We run solar parks and large roof arrays, and we wash and mend everything with our own crews. We want a remote-controlled solar panel cleaning robot that drives on the glass and washes it with brush and water.

1. Build 200 a year.
2. Wash a strip at least 950 mm wide in one pass, and at least 1,500 m² per hour of straight running.
3. Work on wet glass at slopes up to 15 degrees, with a trailing hose that pulls up to 50 N.
4. Weigh at most 50 kg, with a mean pressure on the glass of at most 10 kPa under the running gear.
5. Cross 20 mm joints and 15 mm steps, up or down, between modules, and pass over clamps 10 mm high.
6. Take water at 4 bar from a garden hose with a quick coupler, use at most 6 l/min, and hold 6 bar. The hose must stay out of the running gear.
7. Wash for 4 hours on one charge. Charge without opening the electrics.
8. Stop by itself before the running gear leaves the panel, forwards or backwards. Hold the slope when power fails. Carry an emergency stop.
9. Survive a catch on its safety rope of 2.6 kN, from behind or from either side.
10. Let two people carry it by hand, in loads of at most 40 kg. Each grip must bear 250 N.
11. Fit a van bay 1.7 m long and 1.4 m wide, fully assembled and made fast.
12. Live outdoors at 5 to 45 °C, with parts in the sun reaching 55 °C. Electrics to IP65.
13. Our fitters must change brush, bearings, running gear and battery with hand tools, using bearings any dealer stocks.

The maker has a general machine and fabrication shop (machining, sheet work, welding, printing, assembly) and the usual suppliers of castings, mouldings, extrusions, rubber, gears, coatings and electronics.

**Design reasoning**

## What the glass and the slope ask

I plan on 40 kg, or 392 N. On 15 degrees the slope takes 392 × sin 15 = 102 N. With 50 N from the hose and an estimated 36 N of brush drag, the machine must pull 188 N.

The glass carries 392 × cos 15 = 379 N. If the brush bears the head's estimated 90 N, 289 N is left for traction, so the friction needed is 188 / 289 = 0.65. I specify siped rubber pads bought for 0.7 on wet glass.

Four hours from a 25.2 V, 25.6 Ah pack (645 Wh) allows a mean draw of 161 W. That budget shapes the layout.

## One brush ahead of a tracked body

| Choice | Taken | Alternative, and why it loses |
|---|---|---|
| Running gear | Two tracks, 70 wide, 650 between axles | Four wheels: at 10 kPa, 98 N needs 9,800 mm², a footprint 140 long on a 70 wide tyre |
| Brushes | One, in front | One at each end: about 9 kg more, so 49 kg of the 50; another 85 W cuts the run to 2.6 h |
| Brush drive | Motor behind and above the roller, chain at the end | Motor in line: 132 mm outboard of the drive plate instead of the guard's 51, and 1.7 kg hung outside |
| Hose | Swivelling boom on the lid | Coupling at the tail: the hose falls beside the tracks in every turn |

With gaps and sipes taken off, the tracks press with about 6 kPa on average.

## Tracks that come off sideways

A 36-tooth T10 wheel has a pitch radius of 57.3 mm. At 75 r/min it gives 75 × 0.36 = 27 m/min.

- **Torque.** The climb asks 94 N per track, or 5.4 N m. Skidding round on the spot adds about 0.7 × 379 × 650 / (4 × 610) = 71 N, for 9.5 N m in all. A 100 W motor with a 40:1 planetary gearbox gives 10.5 N m rated and 21 peak.
- **Bearings.** Two 6002 bearings, 24 mm between centres, carry the drive shaft. The belt runs 28.5 mm outside the outer one. At peak torque the belt pulls 21 / 0.0573 = 366 N, which alone loads that bearing with 366 × 52.5 / 24 = 800 N. Both sit in one bore, in line with the gearbox's pilot.
- **Overhang.** Drive wheel and road rollers overhang the inner plate, and the outer plate carries no drive bearing. With it and the circlips removed, the track slides off together with its wheels.
- **Inner plate.** One roller on a module frame may take 320 N, 43 mm out from the plate. The plate is therefore 4 mm thick, and must become 5.

## A head that follows the glass

The head swings on two pins 68 mm above the glass, low enough that brush drag pulls it down with no more than another 36 × 68 / 98 = 25 N. The roller's axis lies 98 mm ahead, so 10 degrees moves it 98 × sin 10 = 17 mm each way. Two M8 screws set the lower limit and must carry this pull, or the brush takes grip from the tracks.

With 90 N on the bristles and an assumed friction of 0.4, the roller needs 36 × 0.075 = 2.7 N m. The 150 W motor gives 4.2 N m rated at 300 r/min.

At its 8.4 N m peak the chain pulls 8.4 / 0.0184 = 456 N, just outside a pair of bearings. The outer one takes about 720 N. The third bearing, at the far end, lets the plastic core slide: 1,100 mm × 0.00015 × 35 K = 5.8 mm, and it has 6.

## Water and the boom

Six nozzles at 217 mm pitch lie ahead of the roller. Each gives 0.7 l/min at 3 bar, so together they use 4.2 × √(4/3) = 4.9 l/min at 4 bar. The fans are about 350 mm wide on the glass, so they overlap.

The boom is 20 mm stainless tube with a 2 mm wall, 900 mm long. A 50 N pull at its end gives 46 N m at the weld, or 100 MPa, about half the yield; the weld's fatigue is still to be worked out. It rises 6 degrees and clears the hood's hose elbow by more than 10 mm with the head fully lifted, of which 50 N hanging from its end takes 6. A short push-in hose joins swivel and hood, so no water line enters the electrical bay.

## The rope

A 40 × 40 × 3 square tube spans the inner plates behind the body and holds an M12 swivel eye rated at 5 kN. Pulled straight back, it sees 2,600 × 492 / 4 = 320 N m, or about 80 MPa at the eye's hole. The folded sheet around its bolts is worked harder: each end pulls 1,300 N, 14 mm from the inner plate, or 18.2 N m. Under bare nuts an estimated 38 mm of the 4 mm flange would carry that, at 18,200 × 6 / (38 × 4²) = 180 MPa, above its yield of 160. So backing plates, 58 mm long and 5 mm thick, lie under the nuts. They take about two thirds of the moment at the bolts and spread the pull over some 73 mm of the fold, which sees at most 18,200 × 6 / (73 × 4²) = 93 MPa.

## Materials for 200 a year

This volume doesn't repay moulds or casting dies, so shapes come from flat sheet, bar and tube.

| Pieces | Material | Process, and what it asks |
|---|---|---|
| Tub, members, inner plates, covers, hood, lid | 5052-H32, 1.5 to 4 mm | Laser, fold, some welding, powder coat; bend radii near the thickness |
| Trays, strap, latch keeper | 5052-H32 | Laser, fold where needed, anodise |
| Outer plates, tether's backing plates, head's end plates, arms | 6061-T6 plate | Laser, flat; seats milled or reamed |
| Hubs, housings, spacers, swivel base | 6061-T6 bar | Turn, anodise |
| Beam, tether bar | 6061-T6 tube | Saw, drill in a jig |
| Shafts, pins, spindle, boom, spray pipe | Stainless 304 | Turn or saw; weld where wet joints must hold |
| Toothed wheels, road rollers | Acetal | Turn; mill the belt's grooves |
| Gasket, battery pad | Closed-cell foam | Die cut, laser cut |
| Control board | FR4 | Etch, reflow |

Gearmotors, belts, chain, roller brush, bearings, seals, battery, drivers, switches and fittings are bought. The separate ball bearings are all 6002 or 6804.

## Cables

All drivers sit in the sealed tub. The head has one cable, with a plug that a hand reaches through a window in the front member. The lid's cables loop between two clips; the loop is 360 mm long and the open lid takes 285. The stop button's two contacts in series cut the contactor's coil and both brakes.

## Assembly and service

Drives and inner plates go on the tub first, then members and tether bar, tracks with their wheels, outer plates, electrics, covers, lid and head. The head comes off by one plug, one push-in hose, two clips and two pins, then lifts 22 mm. The boom must be locked rearward in its post before the lid opens.

## Check against the brief

1. **200 a year:** no piece we make needs a mould or casting die, but the shop hours for about four robots a week remain to be planned.
2. **Strip and rate:** met; 1,057 mm of bristles, and 1.057 × 27 × 60 = 1,710 m²/h.
3. **Slope:** met in torque; the pads' friction has little margin, least when starting uphill, and is to be tested.
4. **Mass and pressure:** 40 kg is an estimate that may grow to 44, to be weighed; about 6 kPa, met.
5. **Joints, steps, clamps:** the head moves 17 mm each way and the body clears 20 mm. With the head let right down, its lowest corner is 14 mm above the glass: enough for the clamps, but it would strike a 15 mm step, so the depth screws are set at least a turn short of that. Climbing is to be tested.
6. **Water:** flow met. At 6 bar the spray pipe's wall sees 0.6 × 9 / 1 = 5.4 MPa; the joints are to be pressure tested. The boom reaches 940 mm from its swivel, but reversing straight onto slack hose can still run over it, so that need is missed there. A spring reel for the hose's supply end, not in the model yet, must therefore come with the robot and take up the slack. Its pull and the hose's drag together must stay within 50 N at the boom; to be tested.
7. **Four hours:** 4.03 h at an estimated 160 W, with no reserve for an ageing pack. At full hose pull on the level it is missed: brush 85 W, travel 86 × 0.45 = 39 W, brakes and coil 15 W leave 21 W for all losses, too little. A larger pack must be sized, ageing included, and tested. The charging socket is on the lid: met.
8. **Edges:** the sensors look 133 mm ahead of the drive axle and 107 behind the idler; stopping takes an estimated 105. Ignoring a 20 mm joint costs 20 mm more, which leaves 8 forwards, too little on an estimate. The stop must be measured and, if longer, the speed cut to 24 m/min, still 1,522 m²/h. Backwards at full speed the edge would be missed by 18, so the controller must halve the reverse speed: stopping and joint then take at most 105 / 2 + 20 = 73 of the 107. At a lower edge, while braking, the machine would tip at an estimated 73 N of hose pull. That is too close to 50, so the reel stands uphill, where it can't pull over that edge; its pull over the upper edge, where the slope helps, is still to be checked. Motor brakes hold the slope and the stop button is at the rear; the holding is to be tested.
9. **Catch:** to be tested. With its backing plates the sheet at the tether's bolts sees an estimated 93 MPa, against a yield of 160. A pull from the side, at most 93 mm behind the bolts' plane, adds shear but only 2,600 × 93 / 492 = 491 N of pull at one end. The frame is still inspected after every catch.
10. **Carrying:** met by estimate; head about 9 kg, body 31 to 35. At 250 N a handle sees at most 10 N m. In 8 mm bar that would be 199 MPa, just under yield, so the handles are 10 mm thick, which gives 199 × 0.8³ = 102 MPa. With the head on, the body hangs nose down. The head therefore comes off before every lift, which also keeps each load under 40 kg, and a label beside each handle says so.
11. **Van bay:** met in size; 1,503 by 1,246 mm with the boom parked. Lashing points, for 0.8 × 392 = 314 N when the van brakes at 0.8 g, must still be chosen.
12. **Weather:** the roller's growth fits by 0.2 mm if it is built at 20 °C or more. That leaves next to nothing for the core's length tolerance, so the bearing cup's relief must be deepened. The heat in the sealed tub at 45 °C has yet to be calculated. IP65 is to be tested.
13. **Repair:** met for tracks, wheels, battery and drive bearings, though these bearings need the inner plate off. Missed for the bearings pressed into idler hubs, brush cartridge and swivel, and for the brush, whose hubs are pressed into its core: these need a puller or a bench press. Spare brushes therefore come with their hubs fitted, and the robot needs a spanner-driven puller with pressing sleeves, not drawn so far, to be tried on each seat. Behind each of the swivel's bearings two milled pockets, 3 mm deep, take its jaws, since the recess of 1 mm alone would be too shallow. The bearings are stock sizes.

Another thin margin in daily use is the inner plate: an estimated 141 MPa under the worst roller load, against a yield of 160. At 44 kg it would be 141 × 1.1 = 155. This returns at every module frame, and with a fatigue strength of about 117 and a tensile strength of 228, 78 / 117 + 78 / 228 = 1.0 leaves no margin. The plate must become 5 mm thick, for 155 × 0.8² = 99 MPa, and be load tested at the weighed mass.

design.py (build123d, millimetres) builds the pieces and their assembly, and ends with product, the parts list, where each made piece names the folder of its shop programs. Its other words: bodies: what moves as one, the first standing still; joins: how the copies of a body hold; joints: a tree, each at 0 in the pose drawn; stops: copies that meet at the end of a range; loops: pins that close a linkage; couples: gears, screws, belts and cables; rolls: how it runs on the floor; cables: drawn only; order: each copy with the way it comes from, and how far; show: about six seconds of the product at work; along: threaded on before the wire is fixed; yearly: how many are made in a year; spec: the ratings, loads, sizes and flows of such a product; drives: what moves each axis; tools: tool points with their payload. Part 1 of 5:

FILE: design.py
"""Tracked solar panel cleaning robot. x runs along the brush to the robot's left, y backward, z up from the glass."""
import math
from functools import cache

from build123d import *


X, Y, Z = Vector(1, 0, 0), Vector(0, 1, 0), Vector(0, 0, 1)
SIDES = (1, -1)  # left, right
UP = (Align.CENTER, Align.CENTER, Align.MIN)

# Standard parts
PITCH = {3: 0.5, 4: 0.7, 5: 0.8, 6: 1.0, 8: 1.25, 10: 1.5, 12: 1.75}  # ISO coarse threads
CLEAR = {3: 3.4, 4: 4.5, 5: 5.5, 6: 6.6, 8: 9.0, 10: 10.5, 12: 13}  # clearance holes
CLINCH = {4: (5.4, 7.9, 2), 5: (6.4, 8.7, 2), 6: (8.7, 11, 4)}  # clinch nuts: hole, body, height
G18, G38, G12 = (9.73, 0.907), (16.66, 1.337), (20.96, 1.814)  # ISO 228 pipe threads: diameter, pitch
B6002, B6804 = (15, 32, 9, 20.4), (20, 32, 7, 23.8)  # sealed bearings: bore, outside, width, over the inner ring
SHOULDER_R = B6002[1] / 2 - 3  # behind the outer ring
GROOVE = {8: 7.6, 12: 11.5, 15: 14.3}  # DIN 471 circlip grooves
GROOVE_W = 1.1
BORE_GROOVE, BORE_GROOVE_W = 33.7, 1.3  # DIN 472 groove in a 32 bore
KEY_W, KEY_L, KEY_SHAFT, KEY_HUB = 5, 20, 3, 2.3  # DIN 6885 key for a 15 shaft, and its depths
SHAFT_D, HUB_BORE = 15, 15.02
LEAD_IN = 0.5
PRESS_STEEL, PRESS_ALUMINIUM = 0.014, 0.02  # how much smaller a seat is than the bearing pressed into it; 35 K take 0.014 of it in aluminium
DOWEL_D, DOWEL_L, DOWEL_FIT, DOWEL_DEPTH = 4, 12, 0.02, 7  # ISO 2338 dowels: tight in one piece and free in the other by this fit
DOWEL_SLOT = (5, DOWEL_D + 2 * DOWEL_FIT)  # the second dowel of a pair goes in a slot, which takes up the scatter of their distance

# Sheet: thickness and inner bend radius
THIN, THIN_R = 1.5, 1.5
SHEET, SHEET_R = 2, 2
THICK, THICK_R = 3, 4
EDGE_BREAK = 0.3  # on open cut edges, before coating: milled on long pieces, tumbled on small ones; they are drawn square

# Body
DECK, FRONT, REAR = 135, -18, 846
FRAME_TOP = DECK - THIN
PLATE_X, PLATE_T, PLATE_Z0, PLATE_Z1 = 372, 3, 34, 132  # outer side plates
PLATE_WINDOWS, PLATE_WINDOW = (150, 290, 590, 730), (120, 16)  # behind the covers' skirts
COVER_X, COVER_Y, SKIRT_Y0, SKIRT_Y1, SKIRT_Z, COVER_NOTCH = 209, 0, 45, 831, 105, 367
COVER_SCREW_X, COVER_SCREW_Y = (238, 325), (19, 829)
SKIRT_SCREW_Y, SKIRT_SCREW_Z = 60, 120
HANDLE_X, HANDLE_Y, HANDLE_L, HANDLE_H, HANDLE_D, HANDLE_R = 364, 436, 160, 39, 10, 15
FOOT_D, FOOT_H, FOOT_FLOOR, FOOT_BORE, HANDLE_THREAD = 18, 6, 2, 10.2, 10
LABEL, LABEL_AT = (60, 110, 0.5), (290, HANDLE_Y)  # beside each handle
ANGLE_W, ANGLE_L, ANGLE_SCREWS = 25, 190, 98  # ties each handle to its side plate
TUB_X, TUB_Y0, TUB_Y1, TUB_Z0, TUB_Z1 = 195, 33, 810, 25, 153.5
MEMBER_Z0, MEMBER_X, FRONT_FLANGE, REAR_FLANGE = 35, 368, 49, REAR - TUB_Y1  # cross members
TAB_Z0, TAB_Z1, TAB_END = 40, 126, 13
FRONT_TABS, REAR_TABS = ((3, 55), (3, 110)), ((831, 50), (831, 97))  # screws through the side plates
INNER_X, INNER_Z0, INNER_Z1, INNER_FLANGE = 258, 21, 112, 43  # inner side plates
INNER_T, INNER_R = 4, 5  # their thickness and inner bend radius: they carry the overhung road rollers
INNER_WINDOWS, INNER_WINDOW, INNER_WINDOW_Z = (195, 350, 470, 600), (90, 44), 78
LINK_X, LINK_Z, REAR_LINK_Z = 236, (60, 92), (100,)  # screws through members and inner plates
TUB_SPACERS, FRAME_SPACER, SPACER_D, SPACER_THREAD = ((280, 95), (540, 95)), (665, 90), 18, 16
TUB_BOLT = (148, 96)  # through the rear member
VENT_AT, DRAIN_AT = (640, 110), (0, 515)  # breather in the left wall and drain in the floor

# Tracks
BELT_PITCH, WHEEL_TEETH, BELT_TEETH = 10, 36, 166  # T10 belt to DIN 7721
BELT_LAND, BELT_BACK, BELT_TOOTH, BELT_ROOT_W, BELT_TIP_W = 0.93, 2, 2.5, 5.3, 3.5
TREAD, TREAD_PADS, TREAD_GAP, SIPE_W, SIPE_DEPTH, SIPE_PITCH = 5, 55, 6, 1, 3, 8
GUIDE_H, GUIDE_ROOT, GUIDE_TIP, GUIDE_PITCH = 10, (13, 12), (8, 9), 20  # guide lugs: along and across the belt
PITCH_R = WHEEL_TEETH * BELT_PITCH / (2 * math.pi)
WHEEL_R = PITCH_R - BELT_LAND
GAP_W, GAP_FLANK, GAP_ROOT_R, GAP_TIP_R = 6.6, 25, 2.5, 0.8  # T10 pulley groove to DIN 7721-2; its root is round
AXLE_Z = WHEEL_R + BELT_BACK + TREAD
DRIVE_Y = 85
WHEELBASE = (BELT_TEETH - WHEEL_TEETH) * BELT_PITCH / 2
IDLER_Y = DRIVE_Y + WHEELBASE
TRACK_X, TRACK_W = 270, 70
TRACK_MID = TRACK_X + TRACK_W / 2
DISH_D, DISH_DEPTH, WEB_HOLE, WEB_CIRCLE, WEB_HOLES = 95, 22, 18, 64, 6
HUB_X0, HUB_X1 = TRACK_X + DISH_DEPTH, TRACK_X + TRACK_W - DISH_DEPTH
WHEEL_BORE, IDLER_BORE, WHEEL_FLANGE, WHEEL_FLANGE_T, WHEEL_CIRCLE = 26, 38, 64, 8, 52  # metal hubs take the key and the bearings
HUB_END = HUB_X1 + WHEEL_FLANGE_T
GUIDE_W, GUIDE_DEPTH = GUIDE_ROOT[1] + 1, GUIDE_H + 1.5  # the groove for the lugs in wheels and road rollers
GEARBOX_D, GEARBOX_PILOT, GEARBOX_PILOT_H, GEARBOX_CIRCLE = 60, 40, 4, 52  # size 60 planetary gearbox flange
MOTOR_X = TUB_X - THIN
TRACK_GEARBOX_L, TRACK_MOTOR_L, TRACK_BRAKE_L, TRACK_MOTOR_SHAFT = 72, 70, 34, 26
HOUSING_D, HOUSING_WAIST, HOUSING_FLANGE, HOUSING_NOSE, HOUSING_BORE = 64, 42, 8, 32, 28
BEARING_X, BEARING_SPACER_D, BEARING_SPACER_BORE, BEARING_FLOAT = (248, 272), 20, 15.25, 0.2  # both bearings lie in one bore, in line with the gearbox's pilot
SEAL = (17, 30, 7)  # DIN 3760 AS seal: its sprung lip faces the wet track, with grease between its two lips
SHAFT_X0, SHAFT_X1, SLEEVE_KEY_X = 220, HUB_END + 4, 232
SLEEVE_D, SLEEVE_X, SLEEVE_L = 26, 198, 47
CUP_D, CUP_L, CUP_BACK, CUP_RELIEF = 42, 29, 10, 6  # the relief lets the roller grow with 35 K
CUP_BEARING = CUP_BACK + CUP_RELIEF + B6002[2]
IDLER_X0, IDLER_X1, IDLER_COLLAR, TENSION, DRAW_X = 220, 390, 19, 8, 230
LUG_W, LUG_H, LUG_SCREWS = 16, 44, 27
LUG_X, LUG_Y = PLATE_X + PLATE_T + LUG_W / 2, 785
ROAD_D, ROAD_W, ROAD_AXLE, ROAD_COLLAR, ROAD_THREAD_L = 50, 40, 12, 20, 17
ROAD_Y = [DRIVE_Y + 16 * BELT_PITCH * k for k in (1, 2, 3)]
ROAD_Z = TREAD + BELT_BACK + BELT_TOOTH + ROAD_D / 2
ROAD_PLAY, ROAD_BORE, ROAD_FLATS, ROAD_FLAT_Z = 0.3, 12.2, 17, (3, 13)

# Tether. A square tube between the inner plates bears the rope, 2.6 kN from any side in a catch, and holds the eye
# so far out that the rope sweeps 90 degrees either way behind the stop button, the sensors and the side plates
TETHER_Z, TETHER_L, TETHER_TUBE, TETHER_BOLT_X, TETHER_BOLTS = AXLE_Z, 512, 40, 246, 23
TETHER_BLOCK, EYE_THREAD, EYE_THREAD_L, EYE_BASE, EYE_OUT = (80, 20, 32), 12, 21, 8, 38
TETHER_PLATE, TETHER_PLATE_EDGE = (14, 58, 5), 6.5  # under the bolts' nuts, up to the inner plate's bend

SENSOR_D, SENSOR_L, SENSOR_OUT, SENSOR_SHELF = 12, 50, 30, 58
BRACKET_W, BRACKET_H, BRACKET_L, BRACKET_SCREWS, BRACKET_SCREW_H = 56, 26, 40, 38, 17
WEB_BACKS = (FRONT + SHEET, TUB_Y1 + SHEET)
GLAND_X, GLAND_Z, GLAND_HOLE, SENSOR_GROMMET = 172, (117, 110), 12.2, (5, 8)

# Head float
PIVOT_Y, PIVOT_Z, FLOAT = -42, 68, 10  # low, so that the drag of the brush adds little to its load; 10 degrees either way
CLEVIS_W, CLEVIS_D, CLEVIS_Z0, CLEVIS_Z1, CLEVIS_EAR, CLEVIS_BASE, CLEVIS_SLOT, CLEVIS_LEAD = 56, 40, 50, 130, 28, 9, 12, 2
PIN_D, PIN_HEAD, PIN_KNOB, BUSH_D, ARM_T, ARM_BOSS = 10, 20, 14, 12, 8, 24
PIN_GRIP, PIN_RIM, PIN_FLAT = 28, 3, 8  # a step on each ear takes the flat of the pin's knob, so that only the bushes wear
CLEVIS_STEP, CLEVIS_STEP_W = PIVOT_Y - FRONT + PIN_FLAT + 0.1, 32
CLIP_WIRE, CLIP_L, CLIP_HOLE, CLIP_AT = 2, 41, 2.5, PIN_GRIP + 1.5  # DIN 11024 R-clip: the head comes off by hand, and is carried by itself
DEPTH_SCREW_Z, DEPTH_OFFSET, DEPTH_TURNS = 122, 20, 8.7  # beside each arm, open to a spanner from above; so many turns out let the head right down
FORK_Y, FORK_T, FORK_H, FORK_OUT, FORK_SLOT, FORK_RISE = -49, 6, 32, 14, 10, 3  # it bears under the screw's head, and lifts off it with the brush head
ARM_FRONT, ARM_TONGUE = -59, 32
ARM_CABLE, ARM_CABLE_BORE, CABLE_SLIT = (-70, 142), 8, 7.5  # the brush motor's lead is threaded through the arm before its plug goes on

# Brush head
HOOD_L, HOOD_Y, HOOD_Z, HOOD_LIP = 1200, -323, 131, 9
NOSE_R, NOSE_TURN, NOSE_FLAT, HOOD_R, HOOD_TURN = 16, 55, 3, 228, 39
CROWN_FLAT, CREASE = 4, 16
HOOD_FLANGE, HOOD_FLANGE_X, HOOD_NOTCH = 25, -540, 17  # rear flange
HOOD_SCREW_X, HOOD_SCREW_ACCESS = (-330, -110, 110, 330), 11
HOOD_WINDOW, HOOD_WINDOW_R = 28, 5
CHEEK_BOLT, CHEEK_HEEL, CHEEK_SLANT_Z, HOOD_SPACER_D = (-168, 152), -166, 160, 12
BEAM_Y, BEAM_Z, BEAM_W, BEAM_H, BEAM_WALL, BEAM_X0, BEAM_X1 = -112, 166.5, 40, 25, 2, -544, 612
BEAM_TOP, BEAM_FRONT, BEAM_BACK = BEAM_Z + BEAM_H / 2, BEAM_Y - BEAM_W / 2, BEAM_Y + BEAM_W / 2
BLOCK_W, BLOCK_H, BLOCK_L, BLOCK_HOLES, BLOCK_OFFSET, BLOCK_SCREWS, BLOCK_THREAD = 35, 20, 132, (36, 97, 120), 6, 18, 18
BLOCK_Z = BEAM_TOP - BEAM_WALL - BLOCK_H / 2
BLOCK_DOWELS = 11  # they clock the end plates
BEAM_SCREW_X = (BEAM_X1 - BLOCK_HOLES[0], BEAM_X1 - BLOCK_HOLES[1], BEAM_X0 + BLOCK_HOLES[0], BEAM_X0 + BLOCK_HOLES[2])
END_PLATE_T, DRIVE_PLATE_T = 10, 12
DRIVE_PLATE_X = BEAM_X0 - DRIVE_PLATE_T
END_PLATE = ((BEAM_BACK, BEAM_TOP), (-134, BEAM_TOP), (-182, 160), (-204, 66), (-184, 44), (-120, 44), (BEAM_BACK, 140))
DRIVE_PLATE = ((-18, BEAM_TOP), (-134, BEAM_TOP), (-180, 160), (-180, 38), (-126, 38), (-18, 125))
GUARD = ((-18, 185), (-130, 185), (-180, 88), (-180, 38), (-126, 38), (-18, 125))
GUARD_DEPTH = 51
POST_ALONG, POST_D, POST_THREAD = (44, 66), 10, 12  # between the chain's runs
MOTOR_COVER_X, MOTOR_COVER_Y, MOTOR_COVER_Z, GROMMET_HOLE = -398, -16, 105, 14
ROLLER_Y, ROLLER_D = -140, 150  # the roller
ROLLER_Z = ROLLER_D / 2
CORE_D, CORE_WALL, CORE_X0, CORE_L, CORE_BOLT = 57, 6, -530, 1100, 14
TUFT_ROWS, TUFT_COUNT, TUFT_PITCH, TUFT_FIRST, TUFT_D, TUFT_TIP = 12, 41, 25.5, 34, 6, 24
HUB_FLANGE, HUB_PLUG, HUB_TIGHT, STUB_D, CROSS_HOLE = 4, 40, 0.2, 18, 6.1  # the hubs are pressed into the core
CHAIN_PITCH, CHAIN_LINKS, SPROCKET_TEETH, CHAIN_SLOPE = 9.525, 36, 12, 38  # 06B-1 chain
CHAIN_TAKE_UP = (-0.5, 3.5)  # the motor slides so far, for 2 % of wear
CHAIN_C = (CHAIN_LINKS - SPROCKET_TEETH) * CHAIN_PITCH / 2
CHAIN_WAY = Y.rotate(Axis.X, CHAIN_SLOPE)
SPROCKET_T, SPROCKET_L, SPROCKET_HUB, SPROCKET_OD, CHAIN_ROLLER = 5.3, 25, 25, 40.5, 6.35
BRUSH_SHAFT, BRUSH_GEARBOX_L, BRUSH_MOTOR_L, MOTOR_SLOT, SHAFT_SLOT = 40, 46, 86, 6, 21
PILOT_SLOT, PILOT_SLOT_DEPTH = GEARBOX_PILOT + 0.3, GEARBOX_PILOT_H + 0.5
SPROCKET_X = BEAM_X0 - BRUSH_SHAFT + SPROCKET_T / 2
BRUSH_MOTOR_Y, BRUSH_MOTOR_Z = ROLLER_Y + CHAIN_C * CHAIN_WAY.Y, ROLLER_Z + CHAIN_C * CHAIN_WAY.Z
GUARD_POSTS = [(ROLLER_Y + s * CHAIN_WAY.Y, ROLLER_Z + s * CHAIN_WAY.Z) for s in POST_ALONG]
CARTRIDGE_D, CARTRIDGE_L, CARTRIDGE_FLANGE, CARTRIDGE_FLANGE_T, RETAINER_CIRCLE = 38, 33, 60, 5, 50  # its two bearings take the chain's moment
CARTRIDGE_X = BEAM_X0 + CARTRIDGE_FLANGE_T
STUB_SHOULDER, STUB_END = CORE_X0 - CARTRIDGE_X, CORE_X0 - SPROCKET_X - SPROCKET_T / 2 + SPROCKET_L
PIPE_D, PIPE_WALL, PLUG_FLANGE, PLUG_SPIGOT, PLUG_THREAD = 20, 1, 4, 14, 11  # the spray pipe lies in the hood's nose
PIPE_Y, PIPE_Z = HOOD_Y + NOSE_R + 1.5, HOOD_Z + HOOD_LIP
PIPE_L = HOOD_L - 2 * THICK - 2 * PLUG_FLANGE
NOZZLES, NOZZLE_PITCH, NOZZLE_TILT, BOSS_D, BOSS_FROM, BOSS_TO = 6, 217, 25, 14, 5, 17
NOZZLE_X = [(k - (NOZZLES - 1) / 2) * NOZZLE_PITCH for k in range(NOZZLES)]
NOZZLE_WAY = (-Z).rotate(Axis.X, -NOZZLE_TILT)
RISER_D, RISER_BELOW, RISER_ABOVE, RISER_BORE = 26, 13, 43, 12
RISER_THREAD, RISER_CORE, RISER_CORE_L = 12, 19.25, 18
ELBOW_H, ELBOW_REACH, ELBOW_MOUTH, ELBOW_SEAL, HOSE_D, HOSE_L = 38, 36, 31, (21, 26, 2), 12, 530

# Lid
LID_W, LID_Y1, LID_R, LID_TOP, LID_Z0, LID_OPEN = 424, 848, 45, 163, 137, 100
LID_L, LID_Y, LID_UNDER = LID_Y1 - FRONT, (LID_Y1 + FRONT) / 2, LID_TOP - SHEET
HINGE_X, HINGE_L, HINGE_LEAF, HINGE_T, HINGE_SCREWS, HINGE_SCREW_OUT = 98, 52, 26, 5, 30, 19
HINGE_Y, HINGE_Z = FRONT - HINGE_T, DECK
HINGE_BAR = (320, 10, 20)  # behind the skirt; it spreads the gas spring's push over the lid's width
GASKET_W, GASKET_T, GASKET_R = 14, 12, (12, 3)  # soft closed-cell EPDM, 15 kPa at 25 %
SEAT_AT = (170, 824)  # the latch draws the lid down on two screws, locked a third of a turn high, so that the boom cannot rock it on the foam
RIM = (2 * TUB_X - THIN, TUB_Y1 - TUB_Y0 - THIN)  # the middle of the tub's rim
STIFFENER_Y0, STIFFENER_Y1, STIFFENER_Z, STIFFENER_WINDOW, STIFFENER_RAIL = 95, 800, 130, (300, 715), 14  # a frame under swivel and latch
STIFFENER_NOSE, STIFFENER_LIP = 48, 18  # its rails run on beside the switch, and its rear lip passes over the keeper
SWITCH_AT, SWITCH_CUT = (-146, 62), (24.2, 30.2)
CHARGE_AT, CHARGE_HOLE, CHARGE_CIRCLE = (-89, 62), 20.2, 32
AERIAL_AT, AERIAL_HOLE = (152, 60), 6.5
LATCH_Y, LATCH_FACE, LATCH_CUT, LATCH_SPINDLE, CAM_Z, CAM_L, CAM_T = 755, (96, 29), (80, 24), -28, 128, 42, 4
KEEPER_W, KEEPER_L, KEEPER_SCREWS, KEEPER_SCREW_Z = 60, 22, 40, 108
RAMP_FROM, RAMP_L, RAMP_ANGLE, RAMP_FLARE = 6, 32, 18, 13  # the cam comes under it 10 high, rides down it and squeezes the gasket
STRUT_OPEN, STRUT_STROKE, STRUT_LID, STRUT_Z, STUD_COLLAR, STRUT_EYE = 485, 200, (110, 142), 85, 8, 8  # gas spring
STUD_D, STUD_FLATS, STUD_THREAD_L, STUD_RELIEF, DOUBLER = 16, 13, 12, (6.2, 2), 70
STRUT_X = MOTOR_X - STUD_COLLAR - STRUT_EYE / 2
STIFFENER_X = STRUT_X - STRUT_EYE / 2 - STUD_COLLAR
STRUT_RAISED = Vector(0, STRUT_LID[0] - HINGE_Y, STRUT_LID[1] - HINGE_Z).rotate(Axis.X, LID_OPEN) + Vector(0, HINGE_Y, HINGE_Z)
STRUT_TUB = (STRUT_RAISED.Y + math.sqrt(STRUT_OPEN**2 - (STRUT_RAISED.Z - STRUT_Z) ** 2), STRUT_Z)
STRUT_SHUT = math.dist(STRUT_LID, STRUT_TUB)

# Swivel and boom
SWIVEL_Y, FLANGE_D, FLANGE_T, FLANGE_CIRCLE, FLANGE_SINK, BASE_D, BASE_H = 238, 116, 6, 88, 13.5, 54, 36
BASE_THREAD_L, BASE_BORE_L = 17.5, 24
PORT_Z, PORT_SEAT, PORT_FACE, PORT_BORE, PORT_DROP, PORT_THREAD, PORT_CORE, PORT_CORE_L = 21, 24, 22, 9, 3, 9.5, 15.25, 12
SPINDLE_THREAD, SPINDLE_THREAD_L, SPINDLE_RELIEF, SPINDLE_BORE, SPINDLE_PORT = (20, 1.5), 15, 17.7, 9, 6.5  # inside the swivel
WAIST_D, WAIST_L, WAIST_RAMP, SPINDLE_SCREW = 18, 10, 3, 10  # the cross hole lies in a waist, clear of the O-rings that pass it
SWIVEL_FLOAT = 0.3  # the end washer is clamped on the spindle, so far clear of the upper bearing
NECK_D, NECK_H, NECK_FLATS, NECK_FLAT_Z = 26, 9, 22, (2, 8)  # drawn down with 60 N m, its face carries the boom's moment
SWIVEL_D, SWIVEL_H, SWIVEL_BORE, TOP_SEAT, CHAMBER_D, CHAMBER_W = 38, 66, 20.5, 55, 25, 12
RAIN_HOLE, RAIN_Z = 2.5, 63.3  # drains the recess over the upper bearing
ORING_Z, ORING_GROOVE, ORING_GROOVE_W = (14, 49), 23.3, 2.65  # for O-rings 20 x 2
JAW_ROOM, JAW_POCKETS = 3, (27, 8)  # milled across the bore behind both bearings, for the puller; the lip beside them stops the inner rings
SWIVEL_Z = LID_TOP + BASE_H + NECK_H
BOOM_H, BOOM_D, BOOM_WALL, BOOM_FROM, BOOM_SOCKET, BOOM_ANGLE = 36, 20, 2, 14.5, 20.25, -14
BOOM_L, BOOM_PITCH, BOOM_THREAD_L = 900, 1.5, 12  # its far end
BOOM_RISE = X.rotate(Axis.Y, -6)
BOOM_WAY = BOOM_RISE.rotate(Axis.Z, BOOM_ANGLE)

# Park lock. A forked post swings up behind the lid and holds the boom rearward; a plunger locks it up and down
PARK_Z, PARK_T, PARK_GAP, PARK_PIVOT, PARK_SWING, PARK_TURN = 120, 10, 1.6, 8, 90, 90 - BOOM_ANGLE
PARK_REACH = SWIVEL_Z + BOOM_H + (LID_Y1 + 1.5 * PARK_T + PARK_GAP - SWIVEL_Y) * BOOM_RISE.Z / BOOM_RISE.X - PARK_Z
PARK_W, PARK_TAIL, PARK_NECK, PARK_NOTCH, PARK_PRONG, PARK_PRONGS = 30, 22, 16, 21, 8, (4, 22)  # the boom comes in over the short prong
PARK_R, PARK_THREAD, PARK_PIN, PARK_HOLE, PARK_STROKE, PARK_DOWEL = 30, (16, 1.5), 8, 8.1, 8, 6
PARK_STOP = ((PARK_W + PARK_DOWEL) / 2, -(PARK_W + PARK_DOWEL) / 2)
PARK_BRACKET, PARK_SCREWS = ((30, -28), (50, 18), (50, 38)), [(k * 38, 28) for k in SIDES]

# Electrical bay
TRAY_X, TRAY_Y0, TRAY_Y1, STANDOFF_H = 165, 135, 485, 10
TRAY_Z = TUB_Z0 + STANDOFF_H + SHEET
TRAY_SCREWS = [(s * (TRAY_X - 10), y) for s in SIDES for y in (TRAY_Y0 + 10, 300, TRAY_Y1 - 10)]
DRIVER_X, DRIVER_Y, DRIVER, DRIVER_SCREWS = (100, -100, 0), 210, (76, 118, 32), 132  # left, right, brush
BOX_AT, BOX, BOX_WALL, BOX_SCREWS, BOX_ENTRY_Z = (-68, 392), (170, 130, 52), 2.5, (150, 110), 38
BOARD, BOARD_T, BOARD_SCREWS, BOARD_Z = (146, 84), 1.6, (136, 52), 9
FRONT_PORTS = {"right sensor": -60, "right brake": -45, "right driver": -27, "brush driver": -5, "left driver": 17, "left brake": 35, "left sensor": 49, "aerial": 63}
REAR_PORTS = {"right rear sensor": -52, "stop": -30, "left rear sensor": -8, "coil": 14, "supply": 48}
PORT_Y = 35
BLOCK_AT, CONTACTOR_AT, FUSE_AT, UNIT_SCREWS = (95, 325), (110, 400), (95, 455), 76
BATTERY, BATTERY_Y, BATTERY_STUD_X, STRAP_W, PAD_T, PAD_SQUEEZE = (260, 170, 90), 635, 152, 40, 4, 1.2
FLOOR = TUB_Z0 + THIN
STOP_AT, STOP_HOLE, STOP_H, STOP_DEPTH = (105, 108), 22.5, 48, 45  # IEC 60947-5-1 22 mm hole; the head stands out behind the lid
SOCKET_AT, SOCKET_HOLE, PLUG_L, PLUG_WINDOW = (0, 102), 20.2, 53, (96, 40)  # in the tub's wall; a hand reaches the plug through the front member
LOOM_POST, LOOM_POST_H, LOOM_STUD, LOOM_D, LOOM_CLIP = (50, 150), 60, (-42, 102.5), 13, (14, 8.8, 1.6)  # P-clips: screw to bundle, its height, the legs
HOSE_Z, HOSE_CLIP_X = 34, 206  # the jumper hose is stowed under the tether bar


# ---------------------------------------------------------------- modelling aids
def seat(point, axis, x_dir=None):
    """A place whose z points along axis."""
    return Plane(point, x_dir=x_dir or (Y if abs(Vector(axis).X) > 0.9 else X), z_dir=axis).location


def corners(points):
    """The points of a profile; a third number breaks that corner by so much."""
    out = []
    for k, p in enumerate(points):
        near = (points[k - 1], points[(k + 1) % len(points)])
        out += [tuple(p[i] + (q[i] - p[i]) * p[2] / math.dist(p[:2], q[:2]) for i in (0, 1)) for q in near] if len(p) > 2 else [p]
    return out


def half_section(*points):
    """The section of a turned piece, from (radius, z) points."""
    with BuildSketch(Plane.XZ) as section:
        Polygon(*corners(points), align=None)
    return section.sketch


def groove(d, z):
    """Profile points of a circlip groove that begins at z, on a shaft of diameter d."""
    return (d / 2, z), (GROOVE[d] / 2, z), (GROOVE[d] / 2, z + GROOVE_W), (d / 2, z + GROOVE_W)


def block(x0, x1, y0, y1, z0, z1, mode=Mode.ADD):
    with Locations(((x0 + x1) / 2, (y0 + y1) / 2, (z0 + z1) / 2)):
        Box(abs(x1 - x0), abs(y1 - y0), abs(z1 - z0), mode=mode)


def rods(d, length, way, *points, mode=Mode.ADD):
    with Locations(*[seat(p, way) for p in points]):
        Cylinder(d / 2, length, align=UP, mode=mode)


def holes(d, depth, way, *points):
    rods(d, depth, way, *points, mode=Mode.SUBTRACT)


def drilled(d, depth, way, *points):
    """Blind holes that end in the drill's point."""
    holes(d, depth, way, *points)
    with Locations(*[seat(Vector(p) + way * depth, way) for p in points]):
        Cone(d / 2, 0, 0.3 * d, align=UP, mode=Mode.SUBTRACT)


def core_d(d, pitch=None):
    return round((d - (pitch or PITCH[d])) * 20) / 20


def tapped(d, depth, way, *points):
    """Blind threads, drilled three pitches deeper."""
    drilled(core_d(d), depth + 3 * PITCH[d], way, *points)
    holes(d, depth, way, *points)


def countersunk(d, way, *points):
    """The lead-in at the mouth of holes of diameter d."""
    with Locations(*[seat(p, way) for p in points]):
        Cone(d / 2 + LEAD_IN, d / 2, LEAD_IN, align=UP, mode=Mode.SUBTRACT)


def circle_of(d, count, start=0):
    return [(X * (d / 2)).rotate(Axis.Z, start + 360 * k / count) for k in range(count)]


def keyway(z):
    """The seat of a key along +x of a shaft, about z."""
    with BuildSketch(Plane((SHAFT_D / 2 - KEY_SHAFT, 0, z), x_dir=Z, z_dir=X)) as slot:
        SlotOverall(KEY_L, KEY_W)
    extrude(slot.sketch, KEY_W, mode=Mode.SUBTRACT)


def stations(start, heading, runs):
    """Point and direction at each end of a line of runs: a length, or (radius, degrees) turning clockwise."""
    p, way = Vector(*start), X.rotate(Axis.Z, heading)
    out = [(p, way)]
    for run in runs:
        if isinstance(run, tuple):
            centre = p + way.rotate(Axis.Z, -math.copysign(90, run[1])) * run[0]
            p, way = centre + (p - centre).rotate(Axis.Z, -run[1]), way.rotate(Axis.Z, -run[1])
        else:
            p = p + way * run
        out.append((p, way))
    return out


def trace(start, heading, runs, inset=0):
    """Draws that line, inset to its right, and gives its ends."""
    points = [(p + way.rotate(Axis.Z, -90) * inset, way) for p, way in stations(start, heading, runs)]
    for run, (a, way), (b, _) in zip(runs, points, points[1:]):
        TangentArc(a, b, tangent=way) if isinstance(run, tuple) else Line(a, b)
    return points[0][0], points[-1][0]


def strip(plane, start, heading, runs, t):
    """The section of a bent sheet, t thick to the right of its line."""
    with BuildSketch(plane) as section:
        with BuildLine():
            for a, b in zip(trace(start, heading, runs), trace(start, heading, runs, t)):
                Line(a, b)
        make_face()
    return section.sketch


def flange(a, b, out, up, height, t, r):
    """A square fold on the edge a to b of a flat's outer face, which runs toward out; it rises toward up, height over all."""
    a, b = Vector(a), Vector(b)
    section = strip(Plane(a, x_dir=out, z_dir=up.cross(out)), (0, 0), 0, [(r + t, 90), height - r - t], t)
    extrude(section, (b - a).length, dir=(b - a).normalized())


# ---------------------------------------------------------------- body
def motor_screws():
    return circle_of(GEARBOX_CIRCLE, 4, 45)


def keeper_screws():
    return [(LATCH_SPINDLE + s * KEEPER_SCREWS / 2, KEEPER_SCREW_Z) for s in SIDES]


def tub_bolts():
    return [(s * TUB_BOLT[0], TUB_BOLT[1]) for s in SIDES]


def tether_bolts(*sides):
    return [(s * TETHER_BOLT_X, TETHER_Z + k * TETHER_BOLTS / 2) for s in sides for k in SIDES]


def rear_wall_holes(y, depth):
    """The holes that the tub's rear wall and the rear member share."""
    holes(CLEAR[6], depth, Y, *[(x, y, z) for x, z in (*tub_bolts(), *keeper_screws())])
    holes(GLAND_HOLE, depth, Y, *[(s * GLAND_X, y, GLAND_Z[1]) for s in SIDES])
    holes(STOP_HOLE, depth, Y, (STOP_AT[0], y, STOP_AT[1]))


def make_tub():
    bend, wall, relief, seam = THIN + THIN_R, TUB_Z1 - TUB_Z0, 1, 0.3  # the corner seams are TIG welded and the reliefs filled; the weld metal is left out
    x, y0, y1 = TUB_X - bend, TUB_Y0 + bend, TUB_Y1 - bend
    with BuildPart() as tub:
        block(-x, x, y0, y1, TUB_Z0, FLOOR)
        for s, y, out in ((1, y0, -Y), (-1, y1, Y)):
            flange((s * x, y0, TUB_Z0), (s * x, y1, TUB_Z0), X * s, Z, wall, THIN, THIN_R)
            flange((-x, y, TUB_Z0), (x, y, TUB_Z0), out, Z, wall, THIN, THIN_R)
        for s in SIDES:
            for y, way in ((y0, 1), (y1, -1)):
                block(s * (x - relief), s * TUB_X, y + way * relief, y - way * bend, TUB_Z0, TUB_Z0 + bend + relief, Mode.SUBTRACT)
                block(s * MOTOR_X, s * TUB_X, y, y - way * (THIN_R - seam), TUB_Z0 + bend + relief, TUB_Z1)
                block(s * x, s * (MOTOR_X - seam), y - way * THIN_R, y - way * bend, TUB_Z0 + bend + relief, TUB_Z1)
            face = s * MOTOR_X
            holes(GEARBOX_PILOT + 0.4, THIN, X * s, (face, DRIVE_Y, AXLE_Z))
            holes(CLEAR[5], THIN, X * s, *[(face, DRIVE_Y + p.X, AXLE_Z + p.Y) for p in motor_screws()])
            holes(CLEAR[6], THIN, X * s, *[(face, *p) for p in TUB_SPACERS])
        holes(CLEAR[8], THIN, X, (MOTOR_X, *STRUT_TUB))
        holes(GLAND_HOLE, THIN, Y, *[(s * GLAND_X, TUB_Y0, GLAND_Z[0]) for s in SIDES])
        holes(SOCKET_HOLE, THIN, Y, (SOCKET_AT[0], TUB_Y0, SOCKET_AT[1]))
        holes(GLAND_HOLE, THIN, X, (MOTOR_X, *VENT_AT))
        holes(GLAND_HOLE, THIN, Z, (*DRAIN_AT, TUB_Z0))
        rear_wall_holes(TUB_Y1 - THIN, THIN)
        holes(7.1, THIN, Z, *[(*p, TUB_Z0) for p in TRAY_SCREWS])  # clinch standoffs M4
        holes(5, THIN, Z, *[(s * BATTERY_STUD_X, BATTERY_Y, TUB_Z0) for s in SIDES])  # clinch studs M5
    return tub.part


def cross_member(y, bottom, reach, tabs, link_z, cover_y):
    """A web at y with its top flange and end tabs folded backward."""
    bend = SHEET + SHEET_R
    x, top = PLATE_X - bend, FRAME_TOP - bend
    block(-x, x, y, y + SHEET, bottom, top)
    flange((-MEMBER_X + SHEET, y, top), (MEMBER_X - SHEET, y, top), Z, Y, reach, SHEET, SHEET_R)
    for s in SIDES:
        flange((s * x, y, TAB_Z0), (s * x, y, TAB_Z1), X * s, Y, tabs[-1][0] + TAB_END - y, SHEET, SHEET_R)
        holes(CLINCH[6][0], SHEET, -X * s, *[(s * PLATE_X, *p) for p in tabs])
        holes(CLINCH[6][0], SHEET, -Z, *[(s * x, cover_y, FRAME_TOP) for x in COVER_SCREW_X])
        holes(CLEAR[6], SHEET, Y, *[(s * LINK_X, y, z) for z in link_z])
        holes(CLEAR[4], SHEET, Y, *[(s * TRACK_MID + k * BRACKET_SCREWS / 2, y, SENSOR_SHELF + BRACKET_SCREW_H) for k in SIDES])


def hinge_screws():
    return [s * HINGE_X + k * HINGE_SCREWS / 2 for s in SIDES for k in SIDES]


def lug_screws():
    return [AXLE_Z + k * LUG_SCREWS / 2 for k in SIDES]


def make_front_member():
    with BuildPart() as member:
        cross_member(FRONT, MEMBER_Z0, FRONT_FLANGE, FRONT_TABS, LINK_Z, COVER_SCREW_Y[0])
        holes(CLEAR[8], SHEET, Y, *[(s * (LINK_X - DEPTH_OFFSET), FRONT, DEPTH_SCREW_Z) for s in SIDES])
        holes(SENSOR_GROMMET[1], SHEET, Y, *[(s * TRACK_MID, FRONT, GLAND_Z[0]) for s in SIDES])
        holes(CLINCH[5][0], SHEET, Y, *[(x, FRONT, HINGE_Z - HINGE_SCREW_OUT) for x in hinge_screws()])
        with BuildSketch(Plane.XZ.offset(-FRONT)):
            with Locations(SOCKET_AT):
                RectangleRounded(*PLUG_WINDOW, 12)
        extrude(amount=-SHEET, mode=Mode.SUBTRACT)
    return member.part


def make_rear_member():
    with BuildPart() as member:
        cross_member(TUB_Y1, TUB_Z0, REAR_FLANGE, REAR_TABS, REAR_LINK_Z, COVER_SCREW_Y[1])
        holes(CLEAR[6], SHEET, Y, *[(s * DRAW_X, TUB_Y1, AXLE_Z) for s in SIDES], *[(x, TUB_Y1, z) for x, z in tether_bolts(*SIDES)])
        holes(CLINCH[6][0], SHEET, -Z, *[(s * SEAT_AT[0], SEAT_AT[1], FRAME_TOP) for s in SIDES])
        holes(CLEAR[4], SHEET, Y, *[(s * HOSE_CLIP_X, TUB_Y1, HOSE_Z) for s in SIDES])
        rear_wall_holes(TUB_Y1, SHEET)
    return member.part


def make_tether_bar():
    with BuildPart() as bar:  # its mitred ends leave the bolts and the draw screws open
        with BuildSketch(Plane.XY.offset(TETHER_Z)):
            Trapezoid(TETHER_L, TETHER_TUBE, 45, align=(Align.CENTER, Align.MIN))
        extrude(amount=TETHER_TUBE / 2, both=True)
        with Locations((0, TETHER_TUBE / 2, TETHER_Z)):
            Box(TETHER_L, TETHER_TUBE - 2 * THICK, TETHER_TUBE - 2 * THICK, mode=Mode.SUBTRACT)
        holes(CLEAR[EYE_THREAD], THICK, -Y, (0, TETHER_TUBE, TETHER_Z))
        holes(CLEAR[6], THICK, Y, *[(s * DRAW_X, 0, AXLE_Z) for s in SIDES], *[(x, 0, z) for x, z in tether_bolts(*SIDES)])
    return bar.part


def make_tether_block():
    with BuildPart() as backing:  # the eye's nut, inside the bar
        Box(*TETHER_BLOCK, align=(Align.CENTER, Align.MAX, Align.CENTER))
        holes(EYE_THREAD, TETHER_BLOCK[1], -Y, (0, 0, 0))  # tapped M12
    return backing.part


def make_tether_plate():
    width, length, thick = TETHER_PLATE
    with BuildPart() as plate:  # x points outward from the bolts
        block(TETHER_PLATE_EDGE - width, TETHER_PLATE_EDGE, -length / 2, length / 2, 0, thick)
        holes(CLEAR[6], thick, Z, *[(0, k * TETHER_BOLTS / 2, 0) for k in SIDES])
    return plate.part


def inner_plate_blank():
    bend, face = INNER_T + INNER_R, INNER_X + INNER_T
    y0, y1 = WEB_BACKS[0], TUB_Y1
    with BuildPart() as plate:
        with BuildSketch(Plane.YZ.offset(INNER_X)):
            with Locations((y0 + bend, INNER_Z0)):
                Rectangle(y1 - y0 - 2 * bend, INNER_Z1 - INNER_Z0, align=Align.MIN)
            with Locations(*[(y, INNER_WINDOW_Z) for y in INNER_WINDOWS]):
                SlotOverall(*INNER_WINDOW, mode=Mode.SUBTRACT)
            with Locations((IDLER_Y, AXLE_Z)):
                SlotCenterToCenter(2 * TENSION, SHAFT_D + 0.3, mode=Mode.SUBTRACT)
        extrude(amount=INNER_T)
        for y, out, link_z in ((y0, -Y, LINK_Z), (y1, Y, REAR_LINK_Z)):
            edge = y - out.Y * bend
            flange((face, edge, INNER_Z0), (face, edge, INNER_Z1), out, -X, INNER_FLANGE, INNER_T, INNER_R)
            holes(CLEAR[6], INNER_T, -out, *[(LINK_X, y, z) for z in link_z])
        holes(CLEAR[6], INNER_T, -Y, (DRAW_X, y1, AXLE_Z))
        holes(GEARBOX_PILOT + 0.4, INNER_T, X, (INNER_X, DRIVE_Y, AXLE_Z))
        holes(CLEAR[5], INNER_T, X, *[(INNER_X, DRIVE_Y + p.X, AXLE_Z + p.Y) for p in motor_screws()])
        holes(CLEAR[6], INNER_T, X, *[(INNER_X, *p) for p in (*TUB_SPACERS, FRAME_SPACER)])
        holes(CLEAR[10], INNER_T, X, *[(INNER_X, y, ROAD_Z) for y in ROAD_Y])
    return plate.part


def make_left_inner_plate():
    with BuildPart() as plate:
        add(inner_plate_blank())
        holes(CLEAR[6], INNER_T, -Y, *[(x, TUB_Y1, z) for x, z in tether_bolts(1)])  # near the bend, so drilled after folding
    return plate.part


def make_right_inner_plate():
    return mirror(make_left_inner_plate(), Plane.YZ)


def angle_screws():
    return [HANDLE_Y + k * ANGLE_SCREWS / 2 for k in SIDES]


def make_outer_plate():
    with BuildPart() as plate:
        with BuildSketch(Plane.YZ) as outline:
            with Locations((FRONT, PLATE_Z0)):
                Rectangle(REAR - FRONT, PLATE_Z1 - PLATE_Z0, align=Align.MIN)
            fillet(outline.vertices(), 2)
            with Locations((IDLER_Y, AXLE_Z)):
                SlotCenterToCenter(2 * TENSION, SHAFT_D + 0.3, mode=Mode.SUBTRACT)
            with Locations(*[(y, SKIRT_SCREW_Z - 2) for y in PLATE_WINDOWS]):
                SlotOverall(*PLATE_WINDOW, mode=Mode.SUBTRACT)
        extrude(amount=PLATE_T)
        holes(CLEAR[6], PLATE_T, X, (0, *FRAME_SPACER), *[(0, *p) for p in FRONT_TABS + REAR_TABS], *[(0, LUG_Y, z) for z in lug_screws()])
        holes(CLEAR[5], PLATE_T, X, *[(0, y, SKIRT_SCREW_Z) for y in angle_screws()])
        holes(CLINCH[5][0], PLATE_T, X, (0, SKIRT_SCREW_Y, SKIRT_SCREW_Z))
    return plate.part


def handle_feet():
    return [HANDLE_Y + k * HANDLE_L / 2 for k in SIDES]


def make_left_deck_cover():
    edge = PLATE_X + PLATE_T - THIN_R
    with BuildPart() as cover:
        block(COVER_X, COVER_NOTCH, COVER_Y, REAR, FRAME_TOP, DECK)
        block(COVER_NOTCH, edge, SKIRT_Y0, SKIRT_Y1, FRAME_TOP, DECK)
        flange((edge, SKIRT_Y0, DECK), (edge, SKIRT_Y1, DECK), X, -Z, DECK - SKIRT_Z, THIN, THIN_R)
        flange((COVER_X, SKIRT_Y0, DECK), (COVER_X, TUB_Y1 - 10, DECK), -X, -Z, 15, THIN, THIN_R)  # stiffening lip
        holes(CLEAR[6], THIN, -Z, *[(x, y, DECK) for x in COVER_SCREW_X for y in COVER_SCREW_Y])
        holes(CLEAR[5], THIN, -Z, *[(HANDLE_X, y, DECK) for y in handle_feet()])
        holes(CLEAR[5], THIN, X, *[(PLATE_X + PLATE_T, y, SKIRT_SCREW_Z) for y in (SKIRT_SCREW_Y, *angle_screws())])
    return cover.part


def make_right_deck_cover():
    return mirror(make_left_deck_cover(), Plane.YZ)


def make_handle():
    top = HANDLE_H - FOOT_FLOOR
    with BuildPart() as handle:
        with BuildLine() as path:
            FilletPolyline((0, -HANDLE_L / 2, 0), (0, -HANDLE_L / 2, top), (0, HANDLE_L / 2, top), (0, HANDLE_L / 2, 0), radius=HANDLE_R)
        with BuildSketch():
            with Locations((0, -HANDLE_L / 2)):
                Circle(HANDLE_D / 2)
        sweep(path=path.wire())
        tapped(5, HANDLE_THREAD, Z, *[(0, k * HANDLE_L / 2, 0) for k in SIDES])
    return handle.part


def make_handle_foot():
    r, bore = FOOT_D / 2, FOOT_BORE / 2
    with BuildPart() as foot:
        revolve(half_section((CLEAR[5] / 2, 0), (r, 0), (r, FOOT_H, 3), (bore, FOOT_H), (bore, FOOT_FLOOR), (CLEAR[5] / 2, FOOT_FLOOR)), Axis.Z)
    return foot.part


def make_handle_angle():
    with BuildPart() as angle:
        block(-ANGLE_W, 0, -ANGLE_L / 2, ANGLE_L / 2, -ANGLE_W, 0)
        block(-ANGLE_W, -THICK, -ANGLE_L / 2, ANGLE_L / 2, -ANGLE_W, -THICK, Mode.SUBTRACT)
        holes(CLEAR[5], THICK, -Z, *[(HANDLE_X - PLATE_X, k * HANDLE_L / 2, 0) for k in SIDES])
        holes(CLINCH[5][0], THICK, -X, *[(0, k * ANGLE_SCREWS / 2, SKIRT_SCREW_Z - FRAME_TOP) for k in SIDES])
    return angle.part


def post(d, length, thread, depth):
    """A turned spacer, tapped at both ends."""
    with BuildPart() as spacer:
        revolve(half_section((0, 0), (d / 2, 0, LEAD_IN), (d / 2, length, LEAD_IN), (0, length)), Axis.Z)
        tapped(thread, depth, Z, (0, 0, 0))
        tapped(thread, depth, -Z, (0, 0, length))
    return spacer.part


def make_tub_spacer():
    return post(SPACER_D, INNER_X - TUB_X, 6, SPACER_THREAD)


def make_frame_spacer():
    return post(SPACER_D, PLATE_X - INNER_X - INNER_T, 6, SPACER_THREAD)


def make_sensor_bracket():
    bend = SHEET + SHEET_R
    with BuildPart() as bracket:
        extrude(strip(Plane.YZ, (BRACKET_L, 0), 180, [BRACKET_L - bend, (bend, 90), BRACKET_H - bend], SHEET), BRACKET_W / 2, both=True)
        holes(SENSOR_D + 0.4, SHEET, Z, (0, SENSOR_OUT, 0))
        holes(CLINCH[4][0], SHEET, Y, *[(k * BRACKET_SCREWS / 2, 0, BRACKET_SCREW_H) for k in SIDES])
    return bracket.part


# ---------------------------------------------------------------- running gear
def make_drive_housing():
    length, bed = INNER_X - TUB_X, BEARING_X[0] - TUB_X
    end, r, floor, pilot = length + HOUSING_NOSE, B6002[1] / 2, BEARING_X[1] + B6002[2] + BEARING_FLOAT - TUB_X, GEARBOX_PILOT / 2 + 0.02
    with BuildPart() as housing:
        revolve(half_section(
            (pilot, 0, LEAD_IN), (HOUSING_D / 2, 0, LEAD_IN), (HOUSING_D / 2, HOUSING_FLANGE), (HOUSING_WAIST / 2, HOUSING_FLANGE),
            (HOUSING_WAIST / 2, length - HOUSING_FLANGE), (HOUSING_D / 2, length - HOUSING_FLANGE), (HOUSING_D / 2, length, LEAD_IN), (GEARBOX_PILOT / 2, length), (GEARBOX_PILOT / 2, end, LEAD_IN),
            (SEAL[1] / 2, end, LEAD_IN), (SEAL[1] / 2, end - SEAL[2]), (HOUSING_BORE / 2, end - SEAL[2]), (HOUSING_BORE / 2, floor), (r, floor),
            (r, bed), (BORE_GROOVE / 2, bed), (BORE_GROOVE / 2, bed - BORE_GROOVE_W), (r, bed - BORE_GROOVE_W), (r, bed - 5), (r + 1, bed - 7),
            (r + 1, GEARBOX_PILOT_H), (pilot, GEARBOX_PILOT_H)), Axis.Z)
        holes(CLEAR[5], length, Z, *motor_screws())
    return housing.part


def make_drive_shaft():
    r, collar, end = SHAFT_D / 2, SEAL[0] / 2, SHAFT_X1 - SHAFT_X0
    clip, shoulder, hub0, hub1 = [x - SHAFT_X0 for x in (BEARING_X[0] - GROOVE_W, BEARING_X[1] + B6002[2], HUB_X0, HUB_END)]
    with BuildPart() as shaft:
        revolve(half_section(
            (0, 0), (r, 0, LEAD_IN), *groove(SHAFT_D, clip), (r, shoulder), (collar, shoulder),
            (collar, hub0, LEAD_IN), (r, hub0), *groove(SHAFT_D, hub1), (r, end, LEAD_IN), (0, end)), Axis.Z)
        keyway(SLEEVE_KEY_X - SHAFT_X0)
        keyway(TRACK_MID - SHAFT_X0)
    return shaft.part


def make_bearing_spacer():
    return sleeve(BEARING_SPACER_D, BEARING_SPACER_BORE, BEARING_X[1] - BEARING_X[0] - B6002[2])


def hub_keyway(z0, z1):
    block(0, SHAFT_D / 2 + KEY_HUB, -KEY_W / 2, KEY_W / 2, z0, z1, Mode.SUBTRACT)


def make_coupling_sleeve():
    r = HUB_BORE / 2
    with BuildPart() as sleeve:
        revolve(half_section((r, 0, LEAD_IN), (SLEEVE_D / 2, 0, LEAD_IN), (SLEEVE_D / 2, SLEEVE_L, LEAD_IN), (r, SLEEVE_L, LEAD_IN)), Axis.Z)
        hub_keyway(0, SLEEVE_L)
    return sleeve.part

def gap_centres():
    """For the groove along +x: the centres of its root and of its upper tip, and the upper flank's normal into the tooth."""
    along, normal = X.rotate(Axis.Z, GAP_FLANK), Y.rotate(Axis.Z, GAP_FLANK)
    mouth = Vector(math.sqrt(WHEEL_R**2 - GAP_W**2 / 4), GAP_W / 2)
    inside, outside = mouth - normal * GAP_ROOT_R, mouth + normal * GAP_TIP_R
    reach = math.sqrt((WHEEL_R - GAP_TIP_R) ** 2 - outside.dot(normal) ** 2) - outside.dot(along)
    return inside - along * (inside.Y / along.Y), outside + along * reach, normal


def tooth_gap():
    """The groove that takes one tooth of the belt, along +x."""
    root, tip, normal = gap_centres()
    low, high, rim = root + normal * GAP_ROOT_R, tip - normal * GAP_TIP_R, tip.normalized() * WHEEL_R
    with BuildSketch() as gap:
        with BuildLine():
            RadiusArc(root - X * GAP_ROOT_R, low, GAP_ROOT_R)
            Line(low, high)
            RadiusArc(high, rim, -GAP_TIP_R)
            Polyline(rim, rim + X, (rim.X + 1, 0))
            mirror(about=Plane.XZ)
        make_face()
    return gap.sketch


@cache
def toothed_wheel():
    """A dished wheel about z, with a groove for the belt's guide lugs."""
    g0, g1, low = (TRACK_W - GUIDE_W) / 2, (TRACK_W + GUIDE_W) / 2, WHEEL_R - GUIDE_DEPTH
    gap = tooth_gap()
    with BuildPart() as wheel:
        with BuildSketch():
            Circle(WHEEL_R)
            with PolarLocations(0, WHEEL_TEETH):
                add(gap, mode=Mode.SUBTRACT)
            with PolarLocations(WEB_CIRCLE / 2, WEB_HOLES, 30):
                Circle(WEB_HOLE / 2, mode=Mode.SUBTRACT)
        extrude(amount=TRACK_W)
        revolve(half_section((low, g0), (PITCH_R, g0), (PITCH_R, g1), (low, g1)), Axis.Z, mode=Mode.SUBTRACT)
        holes(DISH_D, DISH_DEPTH, Z, (0, 0, 0), (0, 0, TRACK_W - DISH_DEPTH))
    return wheel.part


def wheel_bore(r):
    """The section of a bore through the wheel's web, with a lead-in at each end."""
    z0, z1 = DISH_DEPTH, TRACK_W - DISH_DEPTH
    return half_section((0, z0), (r + LEAD_IN, z0), (r, z0 + LEAD_IN), (r, z1 - LEAD_IN), (r + LEAD_IN, z1), (0, z1))


def wheel_screws():
    return circle_of(WHEEL_CIRCLE, 3)


def track_wheel(bore):
    with BuildPart() as wheel:
        add(toothed_wheel())
        revolve(wheel_bore(bore / 2), Axis.Z, mode=Mode.SUBTRACT)
        holes(CLEAR[5], TRACK_W, Z, *wheel_screws())
    return wheel.part


def make_drive_wheel():
    return track_wheel(WHEEL_BORE)


def flanged_hub(d, *bore):
    """A hub that fills a wheel's bore d from z = 0, with its flange on the outer side."""
    r, web, end = d / 2 - 0.04, HUB_X1 - HUB_X0, HUB_END - HUB_X0
    revolve(half_section((r, 0, LEAD_IN), (r, web), (WHEEL_FLANGE / 2, web), (WHEEL_FLANGE / 2, end, LEAD_IN), *bore), Axis.Z)
    holes(5, WHEEL_FLANGE_T, Z, *[p + Z * web for p in wheel_screws()])  # tapped M5


def make_wheel_hub():
    r, end = HUB_BORE / 2, HUB_END - HUB_X0
    with BuildPart() as hub:
        flanged_hub(WHEEL_BORE, (r, end, LEAD_IN), (r, 0, LEAD_IN))
        hub_keyway(0, end)
    return hub.part


def make_idler_wheel():
    return track_wheel(IDLER_BORE)


def make_idler_hub():
    r, w, end = (B6002[1] - PRESS_ALUMINIUM) / 2, B6002[2], HUB_END - HUB_X0
    with BuildPart() as hub:
        flanged_hub(IDLER_BORE, (r, end, LEAD_IN), (r, end - w), (SHOULDER_R, end - w), (SHOULDER_R, w), (r, w), (r, 0, LEAD_IN))
    return hub.part


def make_idler_axle():
    r, collar, end, plate = SHAFT_D / 2, IDLER_COLLAR / 2, IDLER_X1 - IDLER_X0, INNER_X - IDLER_X0
    with BuildPart() as axle:
        revolve(half_section(
            (0, 0), (r, 0, LEAD_IN), *groove(SHAFT_D, plate - GROOVE_W - 0.2), (r, plate + INNER_T), (collar, plate + INNER_T), (collar, HUB_X0 - IDLER_X0), (r, HUB_X0 - IDLER_X0),
            *groove(SHAFT_D, HUB_END - IDLER_X0), (r, end, LEAD_IN), (0, end)), Axis.Z)
        holes(6, SHAFT_D, X, *[(-r, 0, x - IDLER_X0) for x in (DRAW_X, LUG_X)])  # tapped M6 for the draw screws
    return axle.part


def make_tension_lug():
    with BuildPart() as lug:
        Box(LUG_W, LUG_W, LUG_H)
        holes(CLEAR[6], LUG_W, Y, (0, -LUG_W / 2, 0))
        holes(6, LUG_W, X, *[(-LUG_W / 2, 0, k * LUG_SCREWS / 2) for k in SIDES])  # tapped M6
    return lug.part


def make_bearing_cup():
    r, floor, clip = B6002[1] / 2, CUP_BACK + CUP_RELIEF, CUP_BEARING + BORE_GROOVE_W
    with BuildPart() as cup:  # tapped M8 through its back
        revolve(half_section(
            (4, 0), (CUP_D / 2, 0, LEAD_IN), (CUP_D / 2, CUP_L, 1), (r, CUP_L, LEAD_IN), (r, clip), (BORE_GROOVE / 2, clip), (BORE_GROOVE / 2, CUP_BEARING), (r, CUP_BEARING),
            (r, floor), (SHOULDER_R, floor), (SHOULDER_R, CUP_BACK), (4, CUP_BACK)), Axis.Z)
    return cup.part


def make_road_roller():
    r, rim, low = ROAD_BORE / 2, ROAD_D / 2, ROAD_D / 2 + BELT_TOOTH - GUIDE_DEPTH
    g0, g1 = (ROAD_W - GUIDE_W) / 2, (ROAD_W + GUIDE_W) / 2
    with BuildPart() as roller:  # the belt's lugs run in its groove
        revolve(half_section((r, 0, LEAD_IN), (rim, 0, 2), (rim, g0), (low, g0), (low, g1), (rim, g1), (rim, ROAD_W, 2), (r, ROAD_W, LEAD_IN)), Axis.Z)
    return roller.part


ROAD_FROM = TRACK_MID - ROAD_W / 2 - INNER_X - INNER_T  # from the plate to the roller
ROAD_CLIP = ROAD_FROM + ROAD_W + ROAD_PLAY + 2.5


def make_roller_axle():
    r, collar = ROAD_AXLE / 2, ROAD_FROM - ROAD_PLAY
    with BuildPart() as axle:  # M10 below the collar
        revolve(half_section(
            (0, -ROAD_THREAD_L), (5, -ROAD_THREAD_L, 1), (5, 0), (ROAD_COLLAR / 2, 0), (ROAD_COLLAR / 2, collar, LEAD_IN), (r, collar),
            *groove(ROAD_AXLE, ROAD_CLIP), (r, ROAD_CLIP + 3, LEAD_IN), (0, ROAD_CLIP + 3)), Axis.Z)
        for k in SIDES:  # spanner flats
            block(k * ROAD_FLATS / 2, k * ROAD_COLLAR, -ROAD_COLLAR, ROAD_COLLAR, *ROAD_FLAT_Z, Mode.SUBTRACT)
    return axle.part


# ---------------------------------------------------------------- head float
def make_clevis():
    x, step, ear, slot, pin = CLEVIS_W / 2, CLEVIS_STEP_W / 2, PIN_GRIP / 2, CLEVIS_SLOT / 2, (PIVOT_Y - FRONT, PIVOT_Z)
    with BuildPart() as clevis:
        block(-x, x, -CLEVIS_BASE, 0, CLEVIS_Z0, CLEVIS_Z1)
        with BuildSketch(Plane.XY.offset(PIVOT_Z)):
            Polygon(*corners([(slot, -CLEVIS_BASE), (slot, -CLEVIS_D, CLEVIS_LEAD), (ear, -CLEVIS_D), (ear, CLEVIS_STEP), (step, CLEVIS_STEP), (step, -CLEVIS_BASE)]), align=None)
            mirror(about=Plane.YZ)
        extrude(amount=CLEVIS_EAR / 2, dir=Z, both=True)
        holes(PIN_D, CLEVIS_W, X, (-x, *pin))
        for k in SIDES:
            countersunk(PIN_D, X * -k, (k * ear, *pin))
        holes(6, CLEVIS_BASE, -Y, *[(0, 0, z) for z in LINK_Z])  # tapped M6
        holes(8, CLEVIS_BASE, -Y, *[(k * DEPTH_OFFSET, 0, DEPTH_SCREW_Z) for k in SIDES])  # tapped M8; one serves on the left, the other on the right
    return clevis.part


def make_pivot_pin():
    r, knob, end = PIN_D / 2 - 0.025, PIN_HEAD / 2, CLIP_AT + 8
    with BuildPart() as pin:  # a finger groove in its knob, and a tapered tip that draws the arm into line
        revolve(half_section(
            (0, -PIN_KNOB), (knob, -PIN_KNOB, 1), (knob, PIN_RIM - PIN_KNOB), (knob - PIN_RIM, PIN_RIM - PIN_KNOB), (knob - PIN_RIM, -PIN_RIM), (knob, -PIN_RIM), (knob, 0),
            (r, 0), (r, end - 4), (r - 2, end), (0, end)), Axis.Z)
        block(-knob, knob, -knob, -PIN_FLAT, -PIN_RIM, 0, Mode.SUBTRACT)
        holes(CLIP_HOLE, PIN_D, X, (-PIN_D / 2, 0, CLIP_AT))
    return pin.part
